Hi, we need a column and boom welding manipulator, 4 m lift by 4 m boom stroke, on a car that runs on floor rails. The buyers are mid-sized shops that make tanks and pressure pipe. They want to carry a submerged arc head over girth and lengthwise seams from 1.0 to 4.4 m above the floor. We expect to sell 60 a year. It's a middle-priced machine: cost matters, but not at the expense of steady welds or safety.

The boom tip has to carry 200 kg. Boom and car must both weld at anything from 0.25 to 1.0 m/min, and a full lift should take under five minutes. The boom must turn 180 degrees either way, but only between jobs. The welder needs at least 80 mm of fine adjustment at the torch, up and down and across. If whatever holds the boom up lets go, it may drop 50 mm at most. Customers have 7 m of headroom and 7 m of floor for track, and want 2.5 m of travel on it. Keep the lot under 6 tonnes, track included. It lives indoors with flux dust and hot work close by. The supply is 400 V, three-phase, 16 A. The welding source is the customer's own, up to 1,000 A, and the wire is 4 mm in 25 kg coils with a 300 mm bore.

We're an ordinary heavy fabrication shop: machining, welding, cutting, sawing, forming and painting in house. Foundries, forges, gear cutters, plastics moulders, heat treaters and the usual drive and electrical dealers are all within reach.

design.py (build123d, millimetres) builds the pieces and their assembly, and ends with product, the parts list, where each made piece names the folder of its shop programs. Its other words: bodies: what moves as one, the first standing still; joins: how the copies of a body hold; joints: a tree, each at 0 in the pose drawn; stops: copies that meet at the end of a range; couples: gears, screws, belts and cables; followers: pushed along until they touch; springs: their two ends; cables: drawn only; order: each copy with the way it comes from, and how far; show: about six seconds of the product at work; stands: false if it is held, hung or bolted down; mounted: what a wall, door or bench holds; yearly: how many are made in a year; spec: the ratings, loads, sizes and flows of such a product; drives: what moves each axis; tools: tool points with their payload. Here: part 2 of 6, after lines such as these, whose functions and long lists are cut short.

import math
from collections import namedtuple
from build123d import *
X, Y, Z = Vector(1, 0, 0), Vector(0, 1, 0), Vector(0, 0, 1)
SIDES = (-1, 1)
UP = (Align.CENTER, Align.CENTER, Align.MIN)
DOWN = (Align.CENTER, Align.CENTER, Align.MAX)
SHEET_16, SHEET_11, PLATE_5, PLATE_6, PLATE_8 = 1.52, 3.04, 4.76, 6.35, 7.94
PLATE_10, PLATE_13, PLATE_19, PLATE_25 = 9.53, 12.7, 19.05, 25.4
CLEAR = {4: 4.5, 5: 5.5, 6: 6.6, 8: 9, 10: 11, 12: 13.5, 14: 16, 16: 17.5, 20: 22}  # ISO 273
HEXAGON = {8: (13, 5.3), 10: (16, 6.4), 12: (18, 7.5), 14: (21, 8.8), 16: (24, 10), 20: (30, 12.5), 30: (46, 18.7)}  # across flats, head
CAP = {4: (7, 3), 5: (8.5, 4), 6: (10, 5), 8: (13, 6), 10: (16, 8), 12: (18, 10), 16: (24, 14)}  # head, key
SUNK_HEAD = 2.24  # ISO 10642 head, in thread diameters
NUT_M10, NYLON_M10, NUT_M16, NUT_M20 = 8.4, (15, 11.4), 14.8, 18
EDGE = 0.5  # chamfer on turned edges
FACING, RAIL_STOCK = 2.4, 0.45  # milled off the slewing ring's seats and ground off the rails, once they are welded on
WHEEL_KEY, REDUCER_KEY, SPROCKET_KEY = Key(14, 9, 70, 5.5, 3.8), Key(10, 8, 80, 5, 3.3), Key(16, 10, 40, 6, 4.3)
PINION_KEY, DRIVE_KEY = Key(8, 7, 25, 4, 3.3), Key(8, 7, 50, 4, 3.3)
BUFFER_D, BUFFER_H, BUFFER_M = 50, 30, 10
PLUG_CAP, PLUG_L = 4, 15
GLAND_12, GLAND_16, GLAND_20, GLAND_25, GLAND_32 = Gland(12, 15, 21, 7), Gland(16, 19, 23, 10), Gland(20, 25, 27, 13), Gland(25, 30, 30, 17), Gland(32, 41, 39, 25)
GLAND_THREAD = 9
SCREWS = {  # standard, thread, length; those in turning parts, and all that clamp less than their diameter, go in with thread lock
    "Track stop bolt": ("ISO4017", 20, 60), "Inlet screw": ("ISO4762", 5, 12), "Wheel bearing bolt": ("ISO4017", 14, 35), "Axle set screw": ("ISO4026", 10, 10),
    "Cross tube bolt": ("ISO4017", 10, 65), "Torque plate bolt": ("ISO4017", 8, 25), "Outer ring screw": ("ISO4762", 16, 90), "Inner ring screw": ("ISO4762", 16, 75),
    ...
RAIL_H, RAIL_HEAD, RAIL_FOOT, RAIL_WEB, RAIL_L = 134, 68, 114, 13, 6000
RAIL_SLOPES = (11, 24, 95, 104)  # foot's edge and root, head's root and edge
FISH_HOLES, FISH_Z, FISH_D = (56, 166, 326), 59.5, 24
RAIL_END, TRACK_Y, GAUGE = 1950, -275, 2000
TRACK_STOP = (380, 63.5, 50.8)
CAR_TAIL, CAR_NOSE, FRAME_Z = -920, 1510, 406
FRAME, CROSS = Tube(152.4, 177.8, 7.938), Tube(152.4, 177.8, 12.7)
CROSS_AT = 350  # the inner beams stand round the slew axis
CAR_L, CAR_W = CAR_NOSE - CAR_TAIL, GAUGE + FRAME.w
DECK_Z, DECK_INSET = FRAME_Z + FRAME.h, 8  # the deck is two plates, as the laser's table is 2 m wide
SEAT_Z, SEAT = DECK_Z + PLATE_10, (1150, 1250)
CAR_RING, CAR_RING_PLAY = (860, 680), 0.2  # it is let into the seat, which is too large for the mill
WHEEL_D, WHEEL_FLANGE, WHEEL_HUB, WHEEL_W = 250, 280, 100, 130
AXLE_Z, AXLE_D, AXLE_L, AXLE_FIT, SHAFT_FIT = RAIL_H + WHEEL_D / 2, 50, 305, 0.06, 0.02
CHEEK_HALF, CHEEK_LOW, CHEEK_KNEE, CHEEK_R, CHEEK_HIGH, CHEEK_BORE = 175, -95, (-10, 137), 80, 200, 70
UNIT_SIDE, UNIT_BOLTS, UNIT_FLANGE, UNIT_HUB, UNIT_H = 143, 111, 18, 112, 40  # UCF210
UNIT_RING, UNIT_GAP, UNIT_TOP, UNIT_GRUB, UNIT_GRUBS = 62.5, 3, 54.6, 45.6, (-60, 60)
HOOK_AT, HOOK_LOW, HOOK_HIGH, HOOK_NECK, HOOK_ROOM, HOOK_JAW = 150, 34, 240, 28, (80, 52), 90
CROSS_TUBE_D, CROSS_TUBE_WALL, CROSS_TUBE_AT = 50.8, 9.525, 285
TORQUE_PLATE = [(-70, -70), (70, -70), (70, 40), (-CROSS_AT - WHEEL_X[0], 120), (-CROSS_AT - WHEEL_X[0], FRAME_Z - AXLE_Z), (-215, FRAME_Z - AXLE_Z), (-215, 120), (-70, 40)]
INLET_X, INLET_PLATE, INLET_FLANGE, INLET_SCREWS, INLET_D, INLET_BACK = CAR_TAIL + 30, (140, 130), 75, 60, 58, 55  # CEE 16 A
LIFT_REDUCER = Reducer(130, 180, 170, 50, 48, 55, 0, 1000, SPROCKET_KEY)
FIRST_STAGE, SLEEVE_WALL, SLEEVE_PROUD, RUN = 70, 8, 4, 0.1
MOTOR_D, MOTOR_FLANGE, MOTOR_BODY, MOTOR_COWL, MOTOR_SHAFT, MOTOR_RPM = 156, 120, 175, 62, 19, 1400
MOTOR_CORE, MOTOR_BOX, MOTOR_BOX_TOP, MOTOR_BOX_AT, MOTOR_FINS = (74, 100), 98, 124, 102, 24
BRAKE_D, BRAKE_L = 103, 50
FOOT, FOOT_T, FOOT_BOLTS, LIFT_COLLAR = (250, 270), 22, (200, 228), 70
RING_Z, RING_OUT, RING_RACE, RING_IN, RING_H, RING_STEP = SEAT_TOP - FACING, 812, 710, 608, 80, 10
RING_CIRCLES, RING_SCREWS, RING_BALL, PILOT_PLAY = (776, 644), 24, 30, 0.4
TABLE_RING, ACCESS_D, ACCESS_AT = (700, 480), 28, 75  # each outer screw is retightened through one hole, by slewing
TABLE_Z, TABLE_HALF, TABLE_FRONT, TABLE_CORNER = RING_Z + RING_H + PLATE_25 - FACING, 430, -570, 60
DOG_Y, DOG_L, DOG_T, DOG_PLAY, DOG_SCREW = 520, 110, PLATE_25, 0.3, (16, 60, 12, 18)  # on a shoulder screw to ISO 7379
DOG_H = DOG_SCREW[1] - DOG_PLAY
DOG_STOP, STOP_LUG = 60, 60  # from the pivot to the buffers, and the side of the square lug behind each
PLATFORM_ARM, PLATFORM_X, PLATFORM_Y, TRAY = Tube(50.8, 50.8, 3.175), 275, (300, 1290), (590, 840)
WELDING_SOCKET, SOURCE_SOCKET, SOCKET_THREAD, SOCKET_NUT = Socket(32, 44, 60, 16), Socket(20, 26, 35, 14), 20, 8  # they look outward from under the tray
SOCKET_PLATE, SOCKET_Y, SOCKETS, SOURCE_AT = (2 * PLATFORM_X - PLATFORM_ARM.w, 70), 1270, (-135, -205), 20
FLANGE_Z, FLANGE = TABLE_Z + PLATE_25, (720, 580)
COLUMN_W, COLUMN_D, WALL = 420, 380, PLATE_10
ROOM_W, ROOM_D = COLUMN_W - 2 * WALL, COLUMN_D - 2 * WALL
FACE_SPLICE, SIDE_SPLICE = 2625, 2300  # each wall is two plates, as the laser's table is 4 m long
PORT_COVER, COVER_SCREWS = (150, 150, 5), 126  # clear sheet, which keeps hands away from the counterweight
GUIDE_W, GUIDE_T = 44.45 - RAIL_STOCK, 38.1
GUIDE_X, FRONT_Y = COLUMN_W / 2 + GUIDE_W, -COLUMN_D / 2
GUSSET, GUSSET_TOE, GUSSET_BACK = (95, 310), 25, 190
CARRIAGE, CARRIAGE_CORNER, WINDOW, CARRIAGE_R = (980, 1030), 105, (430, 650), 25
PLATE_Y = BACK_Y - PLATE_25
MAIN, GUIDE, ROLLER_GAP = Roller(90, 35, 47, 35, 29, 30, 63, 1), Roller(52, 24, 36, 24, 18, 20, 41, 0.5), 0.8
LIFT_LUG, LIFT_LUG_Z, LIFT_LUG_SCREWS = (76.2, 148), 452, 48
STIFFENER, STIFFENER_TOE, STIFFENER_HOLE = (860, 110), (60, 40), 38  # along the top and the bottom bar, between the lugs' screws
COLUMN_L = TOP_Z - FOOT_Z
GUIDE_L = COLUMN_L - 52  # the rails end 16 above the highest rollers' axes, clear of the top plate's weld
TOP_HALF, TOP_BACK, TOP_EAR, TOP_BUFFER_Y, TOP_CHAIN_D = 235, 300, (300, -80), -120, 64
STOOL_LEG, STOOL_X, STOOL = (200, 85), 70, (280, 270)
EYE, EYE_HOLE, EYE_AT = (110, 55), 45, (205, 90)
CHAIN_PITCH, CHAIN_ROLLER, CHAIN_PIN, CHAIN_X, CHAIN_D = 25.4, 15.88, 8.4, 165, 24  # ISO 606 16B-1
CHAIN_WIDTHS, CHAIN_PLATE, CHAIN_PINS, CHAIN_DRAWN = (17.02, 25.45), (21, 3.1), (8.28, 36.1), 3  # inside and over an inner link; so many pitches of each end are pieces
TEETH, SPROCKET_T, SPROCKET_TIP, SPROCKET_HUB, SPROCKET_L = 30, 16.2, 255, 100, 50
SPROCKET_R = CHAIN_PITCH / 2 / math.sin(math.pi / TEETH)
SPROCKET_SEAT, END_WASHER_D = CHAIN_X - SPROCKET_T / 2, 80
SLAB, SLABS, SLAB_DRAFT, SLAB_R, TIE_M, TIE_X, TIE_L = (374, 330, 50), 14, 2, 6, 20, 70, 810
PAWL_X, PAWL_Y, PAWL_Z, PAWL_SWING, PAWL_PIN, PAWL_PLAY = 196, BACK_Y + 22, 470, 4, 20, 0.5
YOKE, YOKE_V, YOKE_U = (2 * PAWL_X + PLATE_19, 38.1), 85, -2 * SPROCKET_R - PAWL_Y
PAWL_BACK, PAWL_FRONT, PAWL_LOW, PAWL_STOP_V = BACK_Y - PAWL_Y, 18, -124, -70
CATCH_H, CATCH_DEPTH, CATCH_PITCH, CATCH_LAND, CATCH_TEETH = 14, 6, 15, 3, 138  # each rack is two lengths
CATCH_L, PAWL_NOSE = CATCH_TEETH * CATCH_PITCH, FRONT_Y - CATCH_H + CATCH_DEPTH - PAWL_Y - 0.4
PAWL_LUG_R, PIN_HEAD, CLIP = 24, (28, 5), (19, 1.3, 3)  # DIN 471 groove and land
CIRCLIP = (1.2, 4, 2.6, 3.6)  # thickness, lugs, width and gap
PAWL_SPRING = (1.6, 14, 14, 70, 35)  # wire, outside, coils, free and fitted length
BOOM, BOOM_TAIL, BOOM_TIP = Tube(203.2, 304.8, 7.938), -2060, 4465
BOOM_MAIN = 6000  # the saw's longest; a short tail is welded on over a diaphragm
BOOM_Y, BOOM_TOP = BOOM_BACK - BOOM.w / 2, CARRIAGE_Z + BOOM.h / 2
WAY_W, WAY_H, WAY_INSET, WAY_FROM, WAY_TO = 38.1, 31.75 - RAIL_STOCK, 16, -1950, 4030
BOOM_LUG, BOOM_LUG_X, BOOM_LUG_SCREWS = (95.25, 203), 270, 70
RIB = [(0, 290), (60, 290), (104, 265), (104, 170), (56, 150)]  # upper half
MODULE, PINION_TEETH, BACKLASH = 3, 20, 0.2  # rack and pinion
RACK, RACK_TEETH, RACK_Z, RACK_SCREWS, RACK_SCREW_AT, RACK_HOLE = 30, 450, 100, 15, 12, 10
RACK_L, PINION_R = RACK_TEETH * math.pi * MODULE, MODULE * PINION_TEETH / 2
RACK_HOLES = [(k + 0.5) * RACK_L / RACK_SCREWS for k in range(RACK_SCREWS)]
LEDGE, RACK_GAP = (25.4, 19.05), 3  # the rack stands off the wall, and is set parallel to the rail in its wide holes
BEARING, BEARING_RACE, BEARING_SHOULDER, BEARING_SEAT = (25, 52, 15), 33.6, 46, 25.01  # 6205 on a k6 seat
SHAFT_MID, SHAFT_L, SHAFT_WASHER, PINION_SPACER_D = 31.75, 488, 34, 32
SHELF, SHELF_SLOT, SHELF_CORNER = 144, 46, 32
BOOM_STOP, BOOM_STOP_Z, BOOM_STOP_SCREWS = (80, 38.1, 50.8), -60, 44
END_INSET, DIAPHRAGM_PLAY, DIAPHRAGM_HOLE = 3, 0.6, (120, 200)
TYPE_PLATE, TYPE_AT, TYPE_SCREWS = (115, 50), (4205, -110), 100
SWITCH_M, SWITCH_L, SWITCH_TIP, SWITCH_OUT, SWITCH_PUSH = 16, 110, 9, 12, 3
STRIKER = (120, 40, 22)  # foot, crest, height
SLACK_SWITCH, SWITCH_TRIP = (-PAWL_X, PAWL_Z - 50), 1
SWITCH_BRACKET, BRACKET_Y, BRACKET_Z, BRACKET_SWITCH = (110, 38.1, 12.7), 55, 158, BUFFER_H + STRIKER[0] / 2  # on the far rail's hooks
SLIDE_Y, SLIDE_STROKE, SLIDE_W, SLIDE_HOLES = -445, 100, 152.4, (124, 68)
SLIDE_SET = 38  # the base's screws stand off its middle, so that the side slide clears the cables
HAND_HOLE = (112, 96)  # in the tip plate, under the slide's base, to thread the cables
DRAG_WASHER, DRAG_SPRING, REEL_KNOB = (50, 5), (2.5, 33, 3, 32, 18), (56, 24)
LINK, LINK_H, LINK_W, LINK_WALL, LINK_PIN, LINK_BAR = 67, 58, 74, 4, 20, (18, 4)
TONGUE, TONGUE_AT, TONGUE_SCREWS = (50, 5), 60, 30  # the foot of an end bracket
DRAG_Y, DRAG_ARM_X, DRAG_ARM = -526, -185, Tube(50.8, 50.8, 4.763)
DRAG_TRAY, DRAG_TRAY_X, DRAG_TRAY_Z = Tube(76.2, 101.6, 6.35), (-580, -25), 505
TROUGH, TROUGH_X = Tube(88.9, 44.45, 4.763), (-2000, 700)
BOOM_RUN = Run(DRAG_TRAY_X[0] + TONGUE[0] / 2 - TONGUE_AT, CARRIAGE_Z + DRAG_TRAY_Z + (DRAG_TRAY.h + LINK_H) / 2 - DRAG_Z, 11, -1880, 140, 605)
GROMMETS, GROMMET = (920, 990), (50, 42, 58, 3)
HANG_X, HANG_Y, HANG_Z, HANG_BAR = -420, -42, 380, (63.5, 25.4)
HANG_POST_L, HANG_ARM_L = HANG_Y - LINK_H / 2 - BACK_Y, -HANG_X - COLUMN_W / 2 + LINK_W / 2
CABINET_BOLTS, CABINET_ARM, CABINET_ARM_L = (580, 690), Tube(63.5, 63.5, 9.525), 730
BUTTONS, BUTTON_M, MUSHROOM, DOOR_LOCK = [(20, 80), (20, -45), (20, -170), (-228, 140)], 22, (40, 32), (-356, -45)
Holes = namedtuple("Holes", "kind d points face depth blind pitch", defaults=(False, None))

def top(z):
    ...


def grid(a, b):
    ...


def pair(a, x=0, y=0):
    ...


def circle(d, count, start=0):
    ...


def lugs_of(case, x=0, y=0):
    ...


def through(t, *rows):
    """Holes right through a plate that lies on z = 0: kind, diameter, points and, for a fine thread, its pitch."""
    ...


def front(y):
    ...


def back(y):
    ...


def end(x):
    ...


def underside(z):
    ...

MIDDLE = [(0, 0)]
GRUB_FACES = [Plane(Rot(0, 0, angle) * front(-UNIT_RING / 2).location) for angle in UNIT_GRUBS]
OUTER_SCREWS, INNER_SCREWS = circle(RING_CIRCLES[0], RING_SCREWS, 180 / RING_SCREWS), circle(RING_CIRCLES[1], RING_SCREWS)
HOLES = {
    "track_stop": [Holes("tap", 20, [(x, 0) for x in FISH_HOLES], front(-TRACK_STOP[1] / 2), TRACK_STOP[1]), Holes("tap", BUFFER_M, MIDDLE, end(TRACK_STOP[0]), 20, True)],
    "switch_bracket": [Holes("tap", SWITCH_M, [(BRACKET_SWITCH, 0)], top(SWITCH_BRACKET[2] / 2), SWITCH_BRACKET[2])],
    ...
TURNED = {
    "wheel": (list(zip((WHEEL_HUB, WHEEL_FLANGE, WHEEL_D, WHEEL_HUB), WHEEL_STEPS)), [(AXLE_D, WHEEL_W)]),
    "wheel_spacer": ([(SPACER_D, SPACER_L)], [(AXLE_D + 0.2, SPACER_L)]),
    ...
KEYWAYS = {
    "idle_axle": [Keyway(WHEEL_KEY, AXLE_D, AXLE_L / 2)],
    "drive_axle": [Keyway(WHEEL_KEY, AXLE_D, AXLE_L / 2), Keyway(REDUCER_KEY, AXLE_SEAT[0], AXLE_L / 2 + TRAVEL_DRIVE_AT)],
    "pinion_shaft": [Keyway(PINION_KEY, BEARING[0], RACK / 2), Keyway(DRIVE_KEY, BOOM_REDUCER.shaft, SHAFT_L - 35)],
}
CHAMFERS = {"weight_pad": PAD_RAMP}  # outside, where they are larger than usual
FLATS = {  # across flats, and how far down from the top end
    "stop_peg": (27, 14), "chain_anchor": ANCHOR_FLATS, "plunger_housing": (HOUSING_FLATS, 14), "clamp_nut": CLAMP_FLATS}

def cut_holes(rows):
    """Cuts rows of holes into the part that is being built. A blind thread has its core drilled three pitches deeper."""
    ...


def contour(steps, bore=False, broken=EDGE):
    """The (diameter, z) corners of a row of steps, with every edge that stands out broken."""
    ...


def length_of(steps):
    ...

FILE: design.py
def turned(name):
    """Revolves a turned piece into the part that is being built, and cuts its keyways, flats and cross holes."""
    outside, bore = TURNED[name]
    length, depth = length_of(outside), length_of(bore)
    inside = contour(bore, True) if bore else []
    if bore and depth < length - 1e-6:
        d, _, *pitch = bore[-1]
        floor = [(d - pitch[0], depth), (d - pitch[0], depth + 3 * pitch[0]), (0, depth + 3 * pitch[0])] if pitch else [(0, depth)]
        inside = [p for p in inside if p[1] < depth - 2 * EDGE] + [(d, depth), *floor, (0, length)]
    with BuildSketch(Plane.XZ, mode=Mode.PRIVATE) as section:
        Polygon(*[(d / 2, z) for d, z in contour(outside, broken=CHAMFERS.get(name, EDGE)) + (inside or [(0, 0), (0, length)])[::-1]], align=None)
    revolve(section.sketch, Axis.Z)
    for key, d, z in KEYWAYS.get(name, ()):
        with BuildSketch(end(d / 2 - key.shaft), mode=Mode.PRIVATE) as slot:
            with Locations((0, z)):
                SlotOverall(key.length, key.w, rotation=90)
        extrude(slot.sketch, key.h, mode=Mode.SUBTRACT)
    if name in FLATS:
        across, down = FLATS[name]
        with Locations(*[(s * across, 0, length) for s in SIDES]):
            Box(across, 2 * across, down, align=DOWN, mode=Mode.SUBTRACT)
    cut_holes(HOLES.get(name, ()))


def hub_keyway(key, d, length):
    with Locations(((d / 2 + key.hub) / 2, 0, 0)):
        Box(d / 2 + key.hub, key.w, 3 * length, mode=Mode.SUBTRACT)


def tube_section(size, x=0):
    with BuildSketch(end(x), mode=Mode.PRIVATE) as section:
        RectangleRounded(size.w, size.h, 2 * size.wall)
        RectangleRounded(size.w - 2 * size.wall, size.h - 2 * size.wall, size.wall, mode=Mode.SUBTRACT)
    return section.sketch


def spun(*points):
    """Half a section, as (radius, z), for a revolve about z."""
    with BuildSketch(Plane.XZ, mode=Mode.PRIVATE) as section:
        Polygon(*points, align=None)
    return section.sketch


def hexagon(across, height, z=0):
    with BuildSketch(top(z), mode=Mode.PRIVATE) as section:
        RegularPolygon(across / 2, 6, major_radius=False)
    extrude(section.sketch, height)


def make_turned(name):
    with BuildPart() as piece:
        turned(name)
    return piece.part


def make_tube(size, length, name=None, start=0):
    """A length of box section along x."""
    with BuildPart() as tube:
        extrude(tube_section(size, start), length)
        cut_holes(HOLES.get(name, ()))
    return tube.part


def make_bar(length, w, h, name=None):
    """A length of flat bar along x."""
    with BuildPart() as bar:
        Box(length, w, h, align=(Align.MIN, Align.CENTER, Align.CENTER))
        cut_holes(HOLES.get(name, ()))
    return bar.part


def make_plate(w, h, t, name=None, corner=0, middle=(0, 0)):
    """A rectangular plate on z = 0."""
    with BuildPart() as plate:
        with BuildSketch():
            with Locations(middle):
                RectangleRounded(w, h, corner) if corner else Rectangle(w, h)
        extrude(amount=t)
        cut_holes(HOLES.get(name, ()))
    return plate.part


def make_profile(points, t, name=None):
    """A plate with straight edges, on z = 0."""
    with BuildPart() as plate:
        with BuildSketch():
            Polygon(*points, align=None)
        extrude(amount=t, dir=Z)
        cut_holes(HOLES.get(name, ()))
    return plate.part


def make_disc(d, t, name=None, bore=0):
    with BuildPart() as disc:
        Cylinder(d / 2, t, align=UP)
        if bore:
            Hole(bore / 2)
        cut_holes(HOLES.get(name, ()))
    return disc.part


# ======================================================================== Standard parts

def make_hexagon_bolt(d, length):
    with BuildPart() as bolt:
        hexagon(*HEXAGON[d])
        Cylinder(d / 2, length, align=DOWN)
    return bolt.part


def make_cap_screw(d, length):
    with BuildPart() as screw:
        Cylinder(CAP[d][0] / 2, d, align=UP)
        Cylinder(d / 2, length, align=DOWN)
        with BuildSketch(top(d)):
            RegularPolygon(CAP[d][1] / 2, 6, major_radius=False)
        extrude(amount=-0.55 * d, mode=Mode.SUBTRACT)
    return screw.part


def make_sunk_screw(d, length):
    with BuildPart() as screw:
        revolve(spun((0, -length), (d / 2, -length), (d / 2, (1 - SUNK_HEAD) * d / 2), (SUNK_HEAD * d / 2, 0), (0, 0)), Axis.Z)
        with BuildSketch():
            RegularPolygon(0.31 * d, 6, major_radius=False)
        extrude(amount=-0.44 * d, mode=Mode.SUBTRACT)
    return screw.part


def make_set_screw(d, length):
    with BuildPart() as screw:
        Cylinder(d / 2, length, align=DOWN)
        with BuildSketch():
            RegularPolygon(d / 4, 6, major_radius=False)
        extrude(amount=-0.39 * length, mode=Mode.SUBTRACT)
    return screw.part


def make_screw(name):
    standard, d, length = SCREWS[name]
    return {"ISO4017": make_hexagon_bolt, "ISO4762": make_cap_screw, "ISO10642": make_sunk_screw, "ISO4026": make_set_screw}[standard](d, length)


def make_rod(d, length):
    with BuildPart() as rod:
        Cylinder(d / 2, length, align=DOWN)
    return rod.part


def make_nut(d, height):
    with BuildPart() as nut:
        hexagon(HEXAGON[d][0], height)
        Hole(d / 2)
    return nut.part


def make_lock_nut():
    with BuildPart() as nut:
        hexagon(HEXAGON[10][0], NUT_M10)
        Cylinder(NYLON_M10[0] / 2, NYLON_M10[1], align=UP)
        Hole(10 / 2)
    return nut.part


def make_washer(bore, d, t):
    return make_disc(d, t, bore=bore)


def make_key(key):
    """It lies along z, and stands on x = 0."""
    with BuildPart() as piece:
        with BuildSketch(Plane.YZ):
            SlotOverall(key.length, key.w, rotation=90)
        extrude(amount=key.h)
    return piece.part


def make_bush(bore, d, length, flange, t):
    """The flange stands on z = 0."""
    with BuildPart() as bush:
        revolve(spun((bore / 2, t - length), (d / 2, t - length), (d / 2, 0), (flange / 2, 0), (flange / 2, t), (bore / 2, t)), Axis.Z)
    return bush.part


def make_buffer():
    with BuildPart() as buffer:
        Cylinder(BUFFER_D / 2, BUFFER_H, align=UP)
        fillet(buffer.edges().group_by(Axis.Z)[-1], 4)
        Cylinder(BUFFER_M / 2, 16, align=DOWN)
    return buffer.part


def make_plug(size):
    """Its cap lies on the end of a box section, at x = 0, and its ribs go in toward -x."""
    with BuildPart() as plug:
        with BuildSketch(Plane.YZ):
            RectangleRounded(size.w, size.h, 2 * size.wall)
        extrude(amount=PLUG_CAP)
        with BuildSketch(Plane.YZ):
            RectangleRounded(size.w - 2 * size.wall, size.h - 2 * size.wall, size.wall)
            Rectangle(size.w - 3 * size.wall, size.h - 3 * size.wall, mode=Mode.SUBTRACT)
        extrude(amount=-PLUG_L)
    return plug.part


def make_gland(size, thread=GLAND_THREAD):
    """Its seat lies on z = 0."""
    with BuildPart() as gland:
        Cylinder(size.flats / 2 - 0.5, size.height, align=UP)
        fillet(gland.edges().group_by(Axis.Z)[-1], size.flats / 8)
        hexagon(size.flats, 0.25 * size.height)
        hexagon(size.flats, 0.35 * size.height, 0.3 * size.height)
        Cylinder(size.thread / 2, thread, align=DOWN)
        Hole(size.cable / 2)
    return gland.part


def make_case(size):
    """A box for electrics, with its terminals and glands; its back lies on z = 0, and y is up."""
    with BuildPart() as case:
        with BuildSketch():
            RectangleRounded(size.w, size.h, 8)
        extrude(amount=size.d)
        with Locations(top(3)):
            Box(size.w - 8, size.h - 8, size.d - 6, align=UP, mode=Mode.SUBTRACT)
            Box(size.w - 16, 30, 0.7 * size.d, align=UP)  # terminals
        Box(*[max(lugs + 16, 30) for lugs in size.lugs], 3, align=UP)
        cut_holes(through(3, ("drill", CLEAR[6], lugs_of(size))))
        for s, glands in zip(SIDES, (size.below, size.above)):
            for x, gland in glands:
                with Locations(Plane((x, s * size.h / 2, 0.6 * size.d), x_dir=X, z_dir=s * Y)):
                    Cylinder(gland.cable / 2, 5, align=DOWN, mode=Mode.SUBTRACT)
                    add(make_gland(gland, 4))
    return case.part


def make_spring(wire, d, coils, free, fitted):
    return make_disc(d, fitted, bore=d - 2 * wire)


def make_pawl_spring():
    return make_spring(*PAWL_SPRING)


def make_drag_spring():
    return make_spring(*DRAG_SPRING)


# ======================================================================== Track and car

def make_rail():
    edge, foot, neck, head = RAIL_SLOPES
    half = [(RAIL_FOOT / 2, 0), (RAIL_FOOT / 2, edge), (RAIL_WEB / 2, foot), (RAIL_WEB / 2, neck), (RAIL_HEAD / 2, head), (RAIL_HEAD / 2, RAIL_H)]
    with BuildPart() as rail:
        with BuildSketch(Plane.YZ) as section:
            Polygon(*half, *[(-y, z) for y, z in half[::-1]], align=None)
            fillet(section.vertices().group_by(Axis.Y)[-1], 13)
        extrude(amount=RAIL_L)
        cut_holes([Holes("drill", FISH_D, [(x, FISH_Z) for a in FISH_HOLES for x in (a, RAIL_L - a)], front(-RAIL_WEB), 2 * RAIL_WEB)])
    return rail.part


def make_track_stop():
    return make_bar(*TRACK_STOP, "track_stop")


def make_switch_bracket():
    return make_bar(*SWITCH_BRACKET, "switch_bracket")


def make_mitred_beam(length):
    """Its outer face looks to +y."""
    with BuildPart() as beam:
        extrude(tube_section(FRAME), length / 2, both=True)
        for s in SIDES:
            split(bisect_by=Plane((s * (length - FRAME.w) / 2, 0, 0), z_dir=(-s, 1, 0)))
    return beam.part


def make_side_beam():
    return make_mitred_beam(CAR_L)


def make_end_beam():
    return make_mitred_beam(CAR_W)


def make_cross_beam():
    return make_tube(CROSS, GAUGE - FRAME.w)


def make_tie_beam():
    return make_tube(CROSS, 2 * CROSS_AT - CROSS.w)


def make_deck(x0, x1, name=None):
    return make_plate(x1 - x0, CAR_W - 2 * DECK_INSET, PLATE_10, name, middle=((x0 + x1) / 2, TRACK_Y))


def make_tail_deck():
    return make_deck(CAR_TAIL + DECK_INSET, CROSS_AT, "tail_deck")


def make_nose_deck():
    return make_deck(CROSS_AT, CAR_NOSE - DECK_INSET)


def make_ring_seat():
    return make_plate(*SEAT, PLATE_25, "ring_seat", corner=15)


def make_car_ring():
    """Welded to the seat and, round its bore, to the deck. Its faced recess takes the slewing ring, and centres it."""
    with BuildPart() as ring:
        Cylinder(CAR_RING[0] / 2, PLATE_25, align=UP)
        with Locations(top(PLATE_25)):
            Cylinder((RING_OUT + PILOT_PLAY) / 2, FACING, align=DOWN, mode=Mode.SUBTRACT)
        cut_holes(HOLES["car_ring"])
    return ring.part


def make_wheel_cheek():
    half = [(CHEEK_HALF, CHEEK_LOW), (CHEEK_HALF, CHEEK_KNEE[0]), (CHEEK_R, CHEEK_KNEE[1]), (CHEEK_R, CHEEK_HIGH)]
    with BuildPart() as cheek:
        with BuildSketch():
            with BuildLine():
                Polyline(*[(-x, y) for x, y in half[::-1]], *half)
                RadiusArc(half[-1], (-CHEEK_R, CHEEK_HIGH), -CHEEK_R)
            make_face()
        extrude(amount=PLATE_19)
        cut_holes(HOLES["wheel_cheek"])
    return cheek.part


def make_rail_hook():
    """Its jaws reach under the rail's head, and meet the track stop."""
    with BuildPart() as hook:
        with BuildSketch():
            with Locations((0, HOOK_LOW)):
                Rectangle(FRAME.w, HOOK_HIGH - HOOK_LOW, align=(Align.CENTER, Align.MIN))
                Rectangle(HOOK_NECK, 2 * (HOOK_JAW - HOOK_LOW), mode=Mode.SUBTRACT)
            with Locations((0, HOOK_JAW)):
                RectangleRounded(*HOOK_ROOM, 8, align=(Align.CENTER, Align.MIN), mode=Mode.SUBTRACT)
        extrude(amount=PLATE_19)
    return hook.part


def make_torque_plate():
    return make_profile(TORQUE_PLATE, PLATE_10, "torque_plate")


def make_inlet_plate():
    return make_plate(*INLET_PLATE, PLATE_5, "inlet_plate")


def make_supply_inlet():
    with BuildPart() as inlet:
        with BuildSketch():
            RectangleRounded(INLET_FLANGE, INLET_FLANGE, 6)
        extrude(amount=6)
        Cylinder(INLET_D / 2, 60, align=UP)
        Cylinder(INLET_D / 2 - 6, INLET_BACK, align=DOWN)  # the shell over the terminals
        with Locations(underside(-INLET_BACK)):
            add(make_gland(GLAND_16))
        cut_holes([Holes("flat", INLET_D - 6, MIDDLE, top(60), 38), Holes("drill", CLEAR[5], grid(INLET_SCREWS, INLET_SCREWS), top(6), 6)])
        with Locations(top(22)), PolarLocations(13, 5):
            Cylinder(2.5, 30, align=UP)  # pins
    return inlet.part


def make_wheel():
    with BuildPart() as wheel:
        turned("wheel")
        hub_keyway(WHEEL_KEY, AXLE_D, WHEEL_W)
    return wheel.part


def make_wheel_spacer():
    return make_turned("wheel_spacer")


def make_idle_axle():
    return make_turned("idle_axle")


def make_drive_axle():
    return make_turned("drive_axle")


def make_cross_tube():
    with BuildPart() as tube:
        Cylinder(CROSS_TUBE_D / 2, GAUGE - 2 * CROSS_TUBE_AT)
        Hole(CROSS_TUBE_D / 2 - CROSS_TUBE_WALL)
        cut_holes(HOLES["cross_tube"])
    return tube.part


def make_wheel_bearing_housing():
    with BuildPart() as housing:
        with BuildSketch():
            RectangleRounded(UNIT_SIDE, UNIT_SIDE, 16)
        extrude(amount=UNIT_FLANGE)
        Cylinder(UNIT_HUB / 2, UNIT_H, align=UP)
        fillet(housing.edges().group_by(Axis.Z)[-1], 8)
        Hole(UNIT_RING / 2 + 0.03)
        cut_holes(through(UNIT_FLANGE, ("drill", CLEAR[14], grid(UNIT_BOLTS, UNIT_BOLTS))))
    return housing.part


def make_wheel_bearing_ring():
    with BuildPart() as ring:
        with Locations(top(UNIT_GAP)):
            Cylinder(UNIT_RING / 2, UNIT_TOP - UNIT_GAP, align=UP)
        Hole(AXLE_D / 2)
        cut_holes([Holes("drill", 10, [(0, UNIT_GRUB)], face, UNIT_RING / 2) for face in GRUB_FACES])
    return ring.part


# ======================================================================== Gearmotors
# A reducer's output axis is z; its worm lies along x below it, with the motor at +x.

def make_reducer_case(size):
    low = -size.centres - size.barrel
    with BuildPart() as case:
        with BuildSketch():
            Circle(size.radius)
            Rectangle(2 * size.radius, -low, align=(Align.CENTER, Align.MAX))
        extrude(amount=size.width / 2, both=True)
        chamfer(case.faces().filter_by(Axis.Z).edges(), size.width / 12)
        with BuildSketch(mode=Mode.PRIVATE) as groove:  # between the cooling ribs
            Circle(size.radius + 1)
            Circle(size.radius * 0.94, mode=Mode.SUBTRACT)
            Rectangle(3 * size.radius, 2 * size.radius, align=(Align.CENTER, Align.MAX), mode=Mode.SUBTRACT)
        for k in (-2, -1, 0, 1, 2):
            extrude(Pos(0, 0, k * size.width / 7) * groove.sketch, size.width / 28, both=True, mode=Mode.SUBTRACT)
        with Locations(end(size.radius - 10)), Locations((-size.centres, 0)):
            Cylinder(MOTOR_FLANGE / 2, FIRST_STAGE + 10, align=UP) if size.width > MOTOR_FLANGE else Cone(size.barrel, MOTOR_FLANGE / 2, FIRST_STAGE + 10, align=UP)
        with Locations(end(-size.radius)), Locations((-size.centres, 0)):
            Cylinder(size.barrel - 8, 8, align=DOWN)  # cover of the worm's bearing
        if size.circle:
            cut_holes([Holes("drill", 8, circle(size.circle, 8), top(size.width / 2), 16)])
        else:
            with Locations(back(low)):
                Box(*FOOT, FOOT_T, align=UP)
            cut_holes([Holes("drill", CLEAR[16], grid(*FOOT_BOLTS), back(low + FOOT_T), FOOT_T)])
            Cylinder(LIFT_COLLAR, size.width + 50)  # bearing covers
        Cylinder(size.centres - size.worm / 2 + 0.5, 0.3 * size.width + 2 * RUN, mode=Mode.SUBTRACT)
        Hole(size.shaft / 2 + SLEEVE_WALL + RUN / 2)
        with Locations(end(-size.radius + 10)), Locations((-size.centres, 0)):
            Cylinder(MOTOR_SHAFT / 2 + RUN / 2, 2 * size.radius + FIRST_STAGE, align=UP, mode=Mode.SUBTRACT)
        with Locations(Plane.YZ), Locations((-size.centres, 0)):
            Cylinder(size.worm / 2 + 1, size.centres + 2 * RUN, mode=Mode.SUBTRACT)
    return case.part


def make_worm_wheel(size):
    """The worm wheel on its hollow shaft, or on the lift's double shaft with its keys."""
    with BuildPart() as wheel:
        Cylinder(size.centres - size.worm / 2 - 0.5, 0.3 * size.width)
        if size.circle:
            Cylinder(size.shaft / 2 + SLEEVE_WALL, size.width + 2 * SLEEVE_PROUD)
            Hole(size.shaft / 2)
            hub_keyway(size.key, size.shaft, size.width)
        else:
            tip = SPROCKET_SEAT + SPROCKET_L - 1
            Cylinder(size.shaft / 2 + SLEEVE_WALL, 2 * SPROCKET_SEAT)
            Cylinder(size.shaft / 2, 2 * tip)
            with Locations(*[(size.shaft / 2 - size.key.shaft + size.key.h / 2, 0, s * (SPROCKET_SEAT + SPROCKET_L / 2)) for s in SIDES]):
                Box(size.key.h, size.key.w, size.key.length)
            cut_holes([Holes("drill", 16, MIDDLE, face, 36) for face in (top(tip), underside(-tip))])
    return wheel.part


def make_motor_housing():
    """The flange lies on z = 0, the motor runs to -z, and the terminal box looks to +y."""
    with BuildPart() as housing:
        with BuildSketch(top(-40)):
            Circle(MOTOR_D * 0.44)
            with PolarLocations(MOTOR_D * 0.45, MOTOR_FINS):
                Rectangle(MOTOR_D * 0.098, 3)
        extrude(amount=40 - MOTOR_BODY)
        Cylinder(MOTOR_FLANGE / 2, 40, align=DOWN)
        with Locations(top(-28), top(14 - MOTOR_BODY)):
            Cylinder(MOTOR_D * 0.48, 14, align=DOWN)  # end shields
        with Locations((0, MOTOR_BOX_TOP, -MOTOR_BOX_AT)):
            Box(MOTOR_BOX, MOTOR_BOX_TOP - MOTOR_D * 0.4, MOTOR_BOX, align=(Align.CENTER, Align.MAX, Align.CENTER))
            Box(MOTOR_BOX + 4, 8, MOTOR_BOX + 4, align=(Align.CENTER, Align.MAX, Align.CENTER))  # lid
        with Locations((0, MOTOR_BOX_TOP - 24, -MOTOR_BOX_AT - MOTOR_BOX / 2)):
            Cylinder(11, 16, align=DOWN)  # gland
        Hole(MOTOR_SHAFT / 2 + RUN / 2)
        with Locations(top(-MOTOR_BOX_AT)):
            Cylinder(MOTOR_CORE[0] / 2 + 0.3, MOTOR_CORE[1] + 4, mode=Mode.SUBTRACT)
    return housing.part


def make_motor_cowl(extra=0):
    with BuildPart() as cowl:
        with Locations(top(-MOTOR_BODY)):
            Cylinder(MOTOR_D / 2, MOTOR_COWL + extra, align=DOWN)
            fillet(cowl.edges().group_by(Axis.Z)[0], 8)
            Cylinder(MOTOR_D * 0.47, MOTOR_COWL + extra - 3, align=DOWN, mode=Mode.SUBTRACT)
        with BuildSketch(top(-MOTOR_BODY - MOTOR_COWL - extra)):
            for k in (0.36, 0.28, 0.2, 0.12):
                Circle(MOTOR_D * (k + 0.025))
                Circle(MOTOR_D * (k - 0.025), mode=Mode.SUBTRACT)
            with PolarLocations(0, 3):
                Rectangle(MOTOR_D, 6, mode=Mode.SUBTRACT)
        extrude(amount=4, mode=Mode.SUBTRACT)  # air grille
    return cowl.part


def make_rotor(size, extra=0):
    """Rotor, fan and worm; the first gear stage between them is left out."""
    worm_at, fan_at = FIRST_STAGE + size.radius, -MOTOR_BODY - MOTOR_COWL / 2 - extra
    with BuildPart() as rotor:
        with Locations(top(fan_at)):
            Cylinder(MOTOR_SHAFT / 2, worm_at + size.radius - 12 - fan_at, align=UP)
            Cylinder(16, 26)
            with PolarLocations(MOTOR_D * 0.22, 7):
                Box(MOTOR_D * 0.28, 3, 26)
        with Locations(top(-MOTOR_BOX_AT)):
            Cylinder(MOTOR_CORE[0] / 2, MOTOR_CORE[1])
        with Locations(top(worm_at)):
            Cylinder(size.worm / 2, size.centres)
        if extra:
            with Locations(top(-MOTOR_BODY - 4)):
                Cylinder(BRAKE_D / 2 - 13, 7.6)  # brake disc
    return rotor.part


def make_lift_brake():
    with BuildPart() as brake:
        with Locations(top(-MOTOR_BODY)):
            Cylinder(BRAKE_D / 2, BRAKE_L - 7, align=DOWN)
            Cylinder(BRAKE_D / 2 - 12, 8, align=DOWN, mode=Mode.SUBTRACT)
        Hole(MOTOR_SHAFT / 2 + 3, 3 * MOTOR_BODY)
    return brake.part


# ======================================================================== Slew

def make_slewing_outer_ring():
    race, mid, ball = RING_RACE / 2 + RUN / 2, RING_H / 2, RING_BALL / 2
    with BuildPart() as ring:
        revolve(spun((race, 0), (RING_OUT / 2, 0), (RING_OUT / 2, RING_H - RING_STEP), (race, RING_H - RING_STEP), (race, mid + ball), (race + ball, mid), (race, mid - ball)), Axis.Z)
        cut_holes(through(RING_H - RING_STEP, ("drill", CLEAR[16], OUTER_SCREWS)))
    return ring.part


def make_slewing_inner_ring():
    race, mid, ball = RING_RACE / 2, RING_H / 2, RING_BALL / 2
    with BuildPart() as ring:
        revolve(spun((RING_IN / 2, RING_STEP), (race, RING_STEP), (race, mid - ball), (race + ball, mid), (race, mid + ball), (race, RING_H), (RING_IN / 2, RING_H)), Axis.Z)
        cut_holes([Holes("drill", 16, INNER_SCREWS, top(RING_H), 32)])
    return ring.part


def make_table_ring():
    """It lifts the turntable clear of the outer screws' heads. Its faced side, here on top, leaves a lip that centres it in the slewing ring."""
    with BuildPart() as ring:
        Cylinder(TABLE_RING[0] / 2, PLATE_25 - FACING, align=UP)
        Cylinder((RING_IN - PILOT_PLAY) / 2, PLATE_25, align=UP)
        cut_holes(HOLES["table_ring"])
    return ring.part


def make_turntable():
    return make_plate(2 * TABLE_HALF, TABLE_HALF - TABLE_FRONT, PLATE_25, "turntable", TABLE_CORNER, (0, (TABLE_HALF + TABLE_FRONT) / 2))


def make_lock_screw():
    return make_turned("lock_screw")


def make_lock_bar():
    return make_turned("lock_bar")


def make_stop_peg():
    return make_turned("stop_peg")


def make_stop_dog():
    """It stands on edge. The peg swings it against one buffer or the other, which leaves a full turn free."""
    return make_plate(DOG_L + DOG_T / 2, DOG_H, DOG_T, "stop_dog", 3, ((DOG_L - DOG_T / 2) / 2, DOG_H / 2))


def make_stop_lug():
    return make_plate(STOP_LUG, STOP_LUG, PLATE_19, "stop_lug")


def make_shoulder_screw():
    d, grip, thread, length = DOG_SCREW
    with BuildPart() as screw:
        revolve(spun((0, -length), (thread / 2, -length), (thread / 2, 0), (d / 2, 0), (d / 2, grip), (0.75 * d, grip), (0.75 * d, grip + 10), (0, grip + 10)), Axis.Z)
        with BuildSketch(top(grip + 10)):
            RegularPolygon(d / 4, 6, major_radius=False)
        extrude(amount=-6.6, mode=Mode.SUBTRACT)
    return screw.part


def make_platform_arm():
    return make_tube(PLATFORM_ARM, PLATFORM_Y[1] - PLATFORM_Y[0])


def make_platform_tray():
    return make_plate(*TRAY, PLATE_5, None, 10, (0, PLATFORM_Y[1] - TRAY[1] / 2))


def make_socket_plate():
    return make_plate(*SOCKET_PLATE, PLATE_6, "socket_plate")


def make_socket(size):
    """Its cable leaves toward +z, and the plug comes from -z."""
    with BuildPart() as socket:
        Cylinder(size.d / 2, size.h, align=UP)
        fillet(socket.edges().group_by(Axis.Z)[-1], size.d / 7)
        hexagon(size.d + 2, 10)
        Cylinder(size.thread / 2, SOCKET_THREAD, align=DOWN)
        cut_holes([Holes("flat", size.mouth, MIDDLE, underside(-SOCKET_THREAD), SOCKET_THREAD + 5)])
    return socket.part


def make_socket_nut(size):
    with BuildPart() as nut:
        hexagon(size.d - 2, SOCKET_NUT)
        Hole(size.thread / 2)
    return nut.part


# ======================================================================== Column

def make_foot_flange():
    """The counterweight goes in through its opening. The heads of the inner ring's screws stand in holes and notches, where a key reaches them."""
    with BuildPart() as flange:
        with BuildSketch():
            RectangleRounded(*FLANGE, 30)
            RectangleRounded(ROOM_W, ROOM_D, 15, mode=Mode.SUBTRACT)
            with Locations(*[(x, y) for x, y in INNER_SCREWS if abs(y) < (FLANGE[1] - ACCESS_D) / 2]):
                Circle(ACCESS_D / 2, mode=Mode.SUBTRACT)
            with Locations(*[(x, y + math.copysign(ACCESS_D / 2, y)) for x, y in INNER_SCREWS if abs(abs(y) - FLANGE[1] / 2) < ACCESS_D / 2]):
                SlotCenterToCenter(ACCESS_D, ACCESS_D, rotation=90, mode=Mode.SUBTRACT)
        extrude(amount=PLATE_25)
        cut_holes(HOLES["foot_flange"])
    return flange.part


def make_wall(w, length, name=None):
    return make_plate(w, length, WALL, name, middle=(0, length / 2))


def make_lower_front_wall():
    return make_wall(ROOM_W, FACE_SPLICE, "lower_front_wall")


def make_upper_front_wall():
    return make_wall(ROOM_W, COLUMN_L - FACE_SPLICE, "upper_front_wall")


def make_lower_back_wall():
    return make_wall(ROOM_W, FACE_SPLICE, "lower_back_wall")


def make_upper_back_wall():
    return make_wall(ROOM_W, COLUMN_L - FACE_SPLICE)


def make_lower_side_wall():
    return make_wall(COLUMN_D, SIDE_SPLICE)


def make_upper_side_wall():
    return make_wall(COLUMN_D, COLUMN_L - SIDE_SPLICE, "upper_side_wall")


def make_column_rail():
    """Its +y face, for the main rollers, is ground on the welded column."""
    return make_bar(GUIDE_L, GUIDE_W, GUIDE_T)


def make_port_cover():
    """Clear polycarbonate, so that the counterweight can still be seen."""
    return make_plate(*PORT_COVER, "port_cover")


def make_gusset():
    w, h = GUSSET
    return make_profile([(10, 0), (w, 0), (w, GUSSET_TOE), (GUSSET_TOE, h), (0, h), (0, 10)], PLATE_13)


def make_top_plate():
    half = [(TOP_EAR[0], FRONT_Y - 2), TOP_EAR, (TOP_HALF, TOP_EAR[1] + 40), (TOP_HALF, TOP_BACK)]
    return make_profile(half + [(-x, y) for x, y in half[::-1]], PLATE_19, "top_plate")


def make_stool_leg():
    return make_plate(*STOOL_LEG, PLATE_19, middle=(STOOL_LEG[0] / 2, STOOL_LEG[1] / 2))


def make_stool_plate():
    return make_plate(*STOOL, PLATE_19, "stool_plate", 12)


def make_lifting_eye():
    with BuildPart() as eye:
        with BuildSketch():
            Rectangle(*EYE, align=(Align.CENTER, Align.MIN))
            with Locations((0, EYE[1])):
                Circle(EYE[0] / 2)
        extrude(amount=PLATE_19)
        cut_holes(HOLES["lifting_eye"])
    return eye.part


def make_striker():
    foot, crest, h = STRIKER
    return make_profile([(-foot / 2, 0), (foot / 2, 0), (foot / 2, 6), (crest / 2, h), (-crest / 2, h), (-foot / 2, 6)], PLATE_19)


def make_safety_rack():
    """Its back lies on y = 0, and the teeth's square faces look to +x, which is up."""
    root = CATCH_H - CATCH_DEPTH
    teeth = [(k * CATCH_PITCH + x, y) for k in range(CATCH_TEETH) for x, y in ((0, root), (CATCH_LAND, root), (CATCH_PITCH - CATCH_LAND, CATCH_H), (CATCH_PITCH, CATCH_H))]
    return make_profile([(0, 0), (CATCH_L, 0), *teeth[::-1]], PLATE_13)


def make_cabinet_arm():
    with BuildPart() as arm:
        with BuildSketch(Plane.YZ):
            Rectangle(CABINET_ARM.w, CABINET_ARM.wall, align=Align.MIN)
            Rectangle(CABINET_ARM.wall, CABINET_ARM.h, align=Align.MIN)
        extrude(amount=CABINET_ARM_L)
        cut_holes(HOLES["cabinet_arm"])
    return arm.part


def make_hanging_chain_arm():
    return make_bar(HANG_ARM_L, *HANG_BAR, "hanging_chain_arm")


def make_isolator_handle():
    with BuildPart() as handle:
        Cylinder(32, 12, align=UP)
        Box(14, 60, 32, align=UP)
        fillet(handle.edges().group_by(Axis.Z)[-1], 4)
        cut_holes([Holes("drill", 8, [(20, 22)], end(7), 14)])  # for a padlock
    return handle.part

def make_stop_button():
    with BuildPart() as button:
        add(make_button(*MUSHROOM))
        split(bisect_by=Plane.XY)
    return button.part


def make_sprocket():
    root, seat = SPROCKET_TIP / 2 - CHAIN_PITCH / 2, CHAIN_ROLLER / 2 + 0.1
    with BuildPart() as sprocket:
        revolve(spun((0, 0), (root, 0), (SPROCKET_TIP / 2, 3), (SPROCKET_TIP / 2, SPROCKET_T - 3), (root, SPROCKET_T), (SPROCKET_HUB / 2, SPROCKET_T), (SPROCKET_HUB / 2, SPROCKET_L), (0, SPROCKET_L)), Axis.Z)
        with BuildSketch(mode=Mode.PRIVATE) as gap:
            with BuildLine():
                ThreePointArc((-0.4 * seat, 0.92 * seat), (-seat, 0), (-0.4 * seat, -0.92 * seat))
                Polyline((-0.4 * seat, -0.92 * seat), (seat, -1.5 * seat), (seat, 1.5 * seat), (-0.4 * seat, 0.92 * seat))
            make_face()
        with BuildSketch():
            with PolarLocations(SPROCKET_R, TEETH):
                add(gap.sketch)
        extrude(amount=SPROCKET_T, mode=Mode.SUBTRACT)
        Hole(LIFT_REDUCER.shaft / 2)
        hub_keyway(SPROCKET_KEY, LIFT_REDUCER.shaft, SPROCKET_L)
    return sprocket.part


def make_sprocket_washer():
    return make_disc(END_WASHER_D, PLATE_8, "sprocket_washer")


def chain_plates(z, across, t, sides=SIDES):
    """The side plates of a link whose first pin lies at this height; their inner faces are so far apart."""
    with BuildSketch(*[end(s * (across + t) / 2) for s in sides], mode=Mode.PRIVATE) as plates:
        with Locations((0, z + CHAIN_PITCH / 2)):
            SlotCenterToCenter(CHAIN_PITCH, CHAIN_PLATE[0], rotation=90)
    extrude(plates.sketch, t / 2, dir=X, both=True)


def make_lift_chain():
    """The end of a chain, which runs up from the connecting link's second pin."""
    inside, over = CHAIN_WIDTHS
    with BuildPart() as chain:
        for k in range(CHAIN_DRAWN):
            chain_plates(k * CHAIN_PITCH, *((over + RUN, CHAIN_PLATE[1]) if k % 2 else (inside, (over - inside) / 2)))
        with Locations(Plane.YZ):
            with Locations(*[(0, k * CHAIN_PITCH) for k in range(CHAIN_DRAWN + 1)]):
                Cylinder(CHAIN_ROLLER / 2, inside)
            with Locations(*[(0, k * CHAIN_PITCH) for k in range(1, CHAIN_DRAWN)]):
                Cylinder(CHAIN_PINS[0] / 2, CHAIN_PINS[1])
            Cylinder(CHAIN_PIN / 2, CHAIN_PINS[1], mode=Mode.SUBTRACT)
    return chain.part


def make_connecting_link():
    with BuildPart() as link:
        chain_plates(0, CHAIN_WIDTHS[1] + RUN, CHAIN_PLATE[1], [1])
        with Locations(Plane.YZ), Locations((0, 0), (0, CHAIN_PITCH)):
            Cylinder(CHAIN_PINS[0] / 2, CHAIN_PINS[1])
    return link.part


def make_closing_plate():
    with BuildPart() as plate:
        chain_plates(0, CHAIN_WIDTHS[1] + RUN, CHAIN_PLATE[1], [-1])
        with Locations(Plane.YZ), Locations((0, 0), (0, CHAIN_PITCH)):
            Cylinder(CHAIN_PINS[0] / 2, CHAIN_PINS[1], mode=Mode.SUBTRACT)
    return plate.part


def make_slab_casting():
    with BuildPart() as slab:
        with BuildSketch():
            RectangleRounded(*SLAB[:2], 4 * SLAB_R)
        extrude(amount=SLAB[2], taper=SLAB_DRAFT)
        fillet(slab.edges().group_by(Axis.Z)[-1], SLAB_R)
    return slab.part


def make_weight_slab():
    with BuildPart() as slab:
        add(make_slab_casting())
        cut_holes(HOLES["weight_slab"])
    return slab.part


def make_weight_plate():
    return make_plate(*SLAB[:2], PLATE_25, "weight_plate", 15)


def make_weight_pad():
    return make_turned("weight_pad")


def make_chain_anchor():
    return make_turned("chain_anchor")


# ======================================================================== Carriage

def make_carriage_plate():
    with BuildPart() as plate:
        with BuildSketch() as outline:
            Rectangle(*CARRIAGE)
            chamfer(outline.vertices(), CARRIAGE_CORNER)
            fillet(outline.vertices(), 2 * CARRIAGE_R)
            RectangleRounded(*WINDOW, CARRIAGE_R, mode=Mode.SUBTRACT)
        extrude(amount=PLATE_25)
        cut_holes(HOLES["carriage_plate"])
    return plate.part


def make_carriage_rib():
    return make_profile([(x, -y) for x, y in RIB] + RIB[::-1], PLATE_19)


def make_carriage_stiffener():
    """It stands on y = 0. The pinion shaft passes through the upper one."""
    (length, depth), (toe, rise) = STIFFENER, STIFFENER_TOE
    half = [(length / 2, 0), (length / 2, rise), (length / 2 - toe, depth)]
    return make_profile(half + [(-x, y) for x, y in half[::-1]], PLATE_19, "carriage_stiffener")


def make_lift_roller_cup():
    return make_turned("lift_roller_cup")


def make_boom_roller_cup():
    return make_turned("boom_roller_cup")


def make_lug(size, name):
    """It stands on its end, y = 0, on the carriage plate."""
    with BuildPart() as lug:
        Box(*size, PLATE_25, align=(Align.CENTER, Align.MIN, Align.CENTER))
        cut_holes(HOLES[name])
    return lug.part


def make_lift_roller_lug():
    return make_lug(LIFT_LUG, "lift_roller_lug")


def make_boom_roller_lug():
    return make_lug(BOOM_LUG, "boom_roller_lug")


def make_pinion_lug():
    return make_lug(BOOM_LUG, "pinion_lug")


def make_roller_stud(size):
    """The shoulder stands on z = 0; the collar below it is eccentric."""
    head = size.width + 2 * ROLLER_GAP
    with BuildPart() as stud:
        revolve(spun((0, -size.stud_l), (size.stud / 2, -size.stud_l), (size.stud / 2, 0), (size.flange / 2, 0), (size.flange / 2, ROLLER_GAP - 0.03), (size.stud * 0.65, ROLLER_GAP - 0.03),
                     (size.stud * 0.65, head - ROLLER_GAP + 0.03), (size.flange / 2, head - ROLLER_GAP + 0.03), (size.flange / 2, head), (0, head)), Axis.Z)
        with Locations((-size.offset, 0)):
            Cylinder(size.collar / 2, size.collar_l, align=DOWN)
        for face in (top(head), underside(-size.stud_l)):
            with BuildSketch(face):
                RegularPolygon(size.stud / 4, 6, major_radius=False)
            extrude(amount=-8, mode=Mode.SUBTRACT)
    return stud.part


def make_roller_ring(size):
    with BuildPart() as ring:
        with Locations(top(ROLLER_GAP)):
            Cylinder(size.d / 2, size.width, align=UP)
        chamfer(ring.edges().filter_by(GeomType.CIRCLE), 1)
        Hole(size.stud * 0.65 + 0.02)
    return ring.part


def swung(u, v):
    """Where a point lies on the pawl, if it is at u, v when the pawl has fallen in."""
    a = math.radians(-PAWL_SWING)
    return u * math.cos(a) - v * math.sin(a), u * math.sin(a) + v * math.cos(a)


def make_pawl():
    """The chains hold its tail against the carriage plate; fallen in, its nose stands on a tooth and its neck bears on the plate's top edge."""
    near, far, edge = YOKE_U - YOKE[1] / 2, YOKE_U + YOKE[1] / 2, CARRIAGE[1] / 2 - PAWL_Z
    nose = [swung(PAWL_NOSE - back, PAWL_LOW + up) for back, up in ((2 * CATCH_DEPTH, 0), (0, 0), (0, CATCH_LAND / 2), (CATCH_DEPTH + 1.5, CATCH_PITCH - 4))]
    outline = [(PAWL_BACK, PAWL_LOW + 10), *nose, (PAWL_FRONT - 6, PAWL_STOP_V), (PAWL_FRONT, -20), (PAWL_FRONT, YOKE_V + YOKE[1] - 8), (far, YOKE_V + YOKE[1] - 8), (far, YOKE_V), (near, YOKE_V), (near, YOKE_V - 8),
               swung(PAWL_BACK, edge + 16), swung(PAWL_BACK, edge - 18), (PAWL_BACK + 2, 0), (PAWL_BACK + 2, -25), (PAWL_BACK, SLACK_SWITCH[1] - PAWL_Z + 10)]
    return make_profile(outline, PLATE_19, "pawl")


def make_chain_yoke():
    return make_bar(YOKE[0], YOKE[1], YOKE[1], "chain_yoke")


def make_pawl_lug():
    with BuildPart() as lug:
        with BuildSketch():
            with BuildLine():
                Polyline((0, PAWL_LUG_R), (PAWL_BACK, PAWL_LUG_R), (PAWL_BACK, -PAWL_LUG_R), (0, -PAWL_LUG_R))
                ThreePointArc((0, -PAWL_LUG_R), (PAWL_LUG_R, 0), (0, PAWL_LUG_R))
            make_face()
        extrude(amount=PLATE_13)
        cut_holes(HOLES["pawl_lug"])
    return lug.part


def make_pawl_pin():
    return make_turned("pawl_pin")


def make_circlip():
    """DIN 471, with its gap toward -y."""
    inner, (t, lug, ring_w, gap) = CLIP[0] / 2, CIRCLIP
    across = (gap + lug) / 2
    with BuildPart() as clip:
        with BuildSketch() as flat:
            with Locations((0, 0.2 * ring_w)):
                Circle(inner + 0.8 * ring_w)
            with Locations(*pair(2 * across, y=-0.6 * inner)):
                Rectangle(lug, inner + lug, align=(Align.CENTER, Align.MAX))
            Circle(inner + lug, mode=Mode.INTERSECT)
            Circle(inner, mode=Mode.SUBTRACT)
            Rectangle(gap, inner + 2 * lug, align=(Align.CENTER, Align.MAX), mode=Mode.SUBTRACT)
            fillet(flat.vertices(), 0.15 * ring_w)
            with Locations(*pair(2 * across, y=-math.sqrt((inner + lug / 2) ** 2 - across ** 2))):
                Circle(lug / 4, mode=Mode.SUBTRACT)  # for the pliers
        extrude(amount=t)
    return clip.part


def make_pawl_plunger():
    return make_turned("pawl_plunger")


def make_plunger_housing():
    return make_turned("plunger_housing")


def make_limit_switch():
    """A threaded barrel; its plunger comes out at z = 0."""
    with BuildPart() as switch:
        Cylinder(SWITCH_M / 2, SWITCH_L, align=DOWN)
        cut_holes([Holes("flat", SWITCH_TIP + RUN, MIDDLE, top(0), 2 * SWITCH_OUT + SWITCH_PUSH + 1)])
    return switch.part


def make_switch_plunger():
    with BuildPart() as plunger:
        with Locations(top(SWITCH_OUT - SWITCH_TIP / 2)):
            Sphere(SWITCH_TIP / 2)
            Cylinder(SWITCH_TIP / 2, 3 * SWITCH_OUT - SWITCH_TIP / 2, align=DOWN)
    return plunger.part


def make_drive_shelf():
    with BuildPart() as shelf:
        with BuildSketch() as outline:
            Rectangle(SHELF, SHELF)
            chamfer(outline.vertices().group_by(Axis.Y)[-1], SHELF_CORNER)  # room for the pawl
            fillet(outline.vertices(), 10)
            with Locations((0, -SHELF / 2)):
                SlotCenterToCenter(SHELF, SHELF_SLOT, rotation=90, mode=Mode.SUBTRACT)
        extrude(amount=PLATE_13)
        cut_holes(HOLES["drive_shelf"])
    return shelf.part


def make_pinion():
    base, root, tip = PINION_R * math.cos(math.radians(20)), PINION_R - 1.25 * MODULE, PINION_R + MODULE

    def flank(r, side):
        roll, pressure = math.acos(min(base / r, 1)), math.radians(20)
        a = math.pi / PINION_TEETH + side * ((math.pi * MODULE / 2 + BACKLASH) / (2 * PINION_R) - math.tan(pressure) + pressure + math.tan(roll) - roll)
        return r * math.cos(a), r * math.sin(a)

    radii = [base + (tip + 0.5 - base) * (k / 5) ** 1.5 for k in range(6)]
    with BuildPart() as pinion:
        turned("pinion")
        with BuildSketch(mode=Mode.PRIVATE) as gap:
            with BuildLine():
                for side in SIDES:
                    Spline(*[flank(r, side) for r in radii])
                Polyline(flank(base, -1), flank(root, -1), flank(root, 1), flank(base, 1))
                Line(flank(radii[-1], -1), flank(radii[-1], 1))
            make_face()
            fillet(gap.vertices().sort_by_distance((0, 0, 0))[:2], 0.5 * MODULE)
        with BuildSketch():
            with PolarLocations(0, PINION_TEETH):
                add(gap.sketch)
        extrude(amount=RACK, dir=Z, mode=Mode.SUBTRACT)
        hub_keyway(PINION_KEY, BEARING[0], RACK)
    return pinion.part


def make_bearing_inner_ring():
    return make_disc(BEARING_RACE, BEARING[2], bore=BEARING[0])


def make_bearing_outer_ring():
    """It takes in the balls and seals."""
    return make_disc(BEARING[1], BEARING[2], bore=BEARING_RACE + RUN)


def make_pinion_shaft():
    return make_turned("pinion_shaft")


def make_pinion_spacer():
    return make_turned("pinion_spacer")


def make_pinion_washer():
    return make_disc(SHAFT_WASHER, PLATE_5, "pinion_washer")


def make_drag_chain_arm():
    return make_tube(DRAG_ARM, PLATE_Y - DRAG_Y - DRAG_TRAY.w / 2)


def make_drag_chain_tray():
    return make_tube(DRAG_TRAY, DRAG_TRAY_X[1] - DRAG_TRAY_X[0], "drag_chain_tray")


def make_hanging_chain_post():
    return make_bar(HANG_POST_L, *HANG_BAR, "hanging_chain_post")


def link_cheeks(inner, x, way, length):
    """The two side plates round a joint at x: the inner ones carry the pins, the outer ones have the holes."""
    middle = LINK_W / 2 - (1.5 if inner else 0.5) * LINK_WALL
    with BuildSketch(*[top(s * middle - LINK_WALL / 2) for s in SIDES], mode=Mode.PRIVATE) as cheek:
        with Locations((x, 0)):
            Circle(LINK_H / 2)
            Rectangle(length, LINK_H, align=(Align.MIN if way > 0 else Align.MAX, Align.CENTER))
            if not inner:
                Circle(LINK_PIN / 2 + RUN, mode=Mode.SUBTRACT)
    extrude(cheek.sketch, LINK_WALL, dir=Z)
    if inner:
        with Locations(*[(x, 0, s * (middle + LINK_WALL / 2)) for s in SIDES]):
            Cylinder(LINK_PIN / 2, 2 * LINK_WALL - 2)


def make_drag_chain_links():
    with BuildPart() as link:
        link_cheeks(True, 0, 1, LINK - LINK_H / 2 - 1)
        link_cheeks(False, LINK, -1, LINK - LINK_H / 2 - 1)
        with Locations(*[(LINK / 2, s * (LINK_H - LINK_BAR[1]) / 2) for s in SIDES]):
            Box(*LINK_BAR, LINK_W - 3 * LINK_WALL)
    with BuildPart() as links:
        with GridLocations(LINK, 0, BOOM_RUN.links, 1, align=Align.MIN):
            add(link.part)
    return links.part


def make_chain_bracket(inner):
    with BuildPart() as bracket:
        link_cheeks(inner, 0, 1, TONGUE_AT + TONGUE[0] / 2)
        with Locations((TONGUE_AT, (TONGUE[1] - LINK_H) / 2)):
            Box(*TONGUE, LINK_W)
        cut_holes([Holes("drill", CLEAR[6], [(TONGUE_AT, s * TONGUE_SCREWS / 2) for s in SIDES], back(TONGUE[1] - LINK_H / 2), TONGUE[1])])
    return bracket.part


def make_fixed_chain_bracket():
    return make_chain_bracket(False)


def make_moving_chain_bracket():
    return make_chain_bracket(True)


# ======================================================================== Boom

def make_boom_tube():
    return make_tube(BOOM, BOOM_MAIN, "boom_tube", BOOM_TIP - BOOM_MAIN)


def make_boom_tail():
    return make_tube(BOOM, BOOM_TIP - BOOM_MAIN - BOOM_TAIL)


def make_boom_diaphragm():
    with BuildPart() as plate:
        with BuildSketch():
            RectangleRounded(BOOM.w - 2 * BOOM.wall - DIAPHRAGM_PLAY, BOOM.h - 2 * BOOM.wall - DIAPHRAGM_PLAY, BOOM.wall + 2)
            SlotOverall(*DIAPHRAGM_HOLE[::-1], rotation=90, mode=Mode.SUBTRACT)
        extrude(amount=PLATE_13)
    return plate.part


def make_boom_rail():
    """Its top face, for the main rollers, is ground on the welded boom."""
    return make_bar(WAY_TO - WAY_FROM, WAY_W, WAY_H)


def make_rack_ledge():
    return make_bar(RACK_L, *LEDGE, "rack_ledge")


def make_tip_plate():
    with BuildPart() as plate:
        add(make_plate(BOOM.w, BOOM.h, PLATE_19, "tip_plate", 2 * BOOM.wall))
        with BuildSketch():
            with Locations((SLIDE_Y - BOOM_Y, -SLIDE_SET)):
                RectangleRounded(*HAND_HOLE, 30)
        extrude(amount=PLATE_19, mode=Mode.SUBTRACT)
    return plate.part


def make_tail_plate():
    return make_plate(BOOM.w - 2 * END_INSET, BOOM.h - 2 * END_INSET, PLATE_6, corner=2 * BOOM.wall - END_INSET)


def make_rack():
    """Its back lies on y = 0, and it starts in the middle of a gap. The three butted lengths are drawn as one."""
    pitch, lean = math.pi * MODULE, math.tan(math.radians(20))
    crest, root = pitch / 4 - MODULE * lean, pitch / 4 + 1.25 * MODULE * lean
    floor = RACK - 2.25 * MODULE
    teeth = [((k + 0.5) * pitch + x, y) for k in range(RACK_TEETH) for x, y in ((-root, floor), (-crest, RACK), (crest, RACK), (root, floor))]
    with BuildPart() as rack:
        with BuildSketch():
            Polygon((0, 0), (RACK_L, 0), (RACK_L, floor), *teeth[::-1], (0, floor), align=None)
        extrude(amount=RACK)
        cut_holes(through(RACK, ("drill", RACK_HOLE, [(x, RACK_SCREW_AT) for x in RACK_HOLES])))
    return rack.part


def make_drag_chain_trough():
    with BuildPart() as trough:
        with BuildSketch(end(TROUGH_X[0])):
            Rectangle(TROUGH.w, TROUGH.h, align=(Align.CENTER, Align.MIN))
            with Locations((0, TROUGH.wall)):
                Rectangle(TROUGH.w - 2 * TROUGH.wall, TROUGH.h, align=(Align.CENTER, Align.MIN), mode=Mode.SUBTRACT)
        extrude(amount=TROUGH_X[1] - TROUGH_X[0])
        cut_holes(HOLES["drag_chain_trough"])
    return trough.part


def make_boom_stop():
    return make_bar(*BOOM_STOP, "boom_stop")


def make_type_plate():
    return make_plate(*TYPE_PLATE, SHEET_16, "type_plate", 3)


def make_grommet(wall):
    hole, bore, d, lip = GROMMET
    with BuildPart() as grommet:
        revolve(spun((bore / 2, lip), (bore / 2, -wall - lip), (hole / 2 + 1.5, -wall - lip), (hole / 2 + 1.5, -wall), (hole / 2, -wall), (hole / 2, 0), (d / 2, 0), (d / 2, lip)), Axis.Z)
    return grommet.part
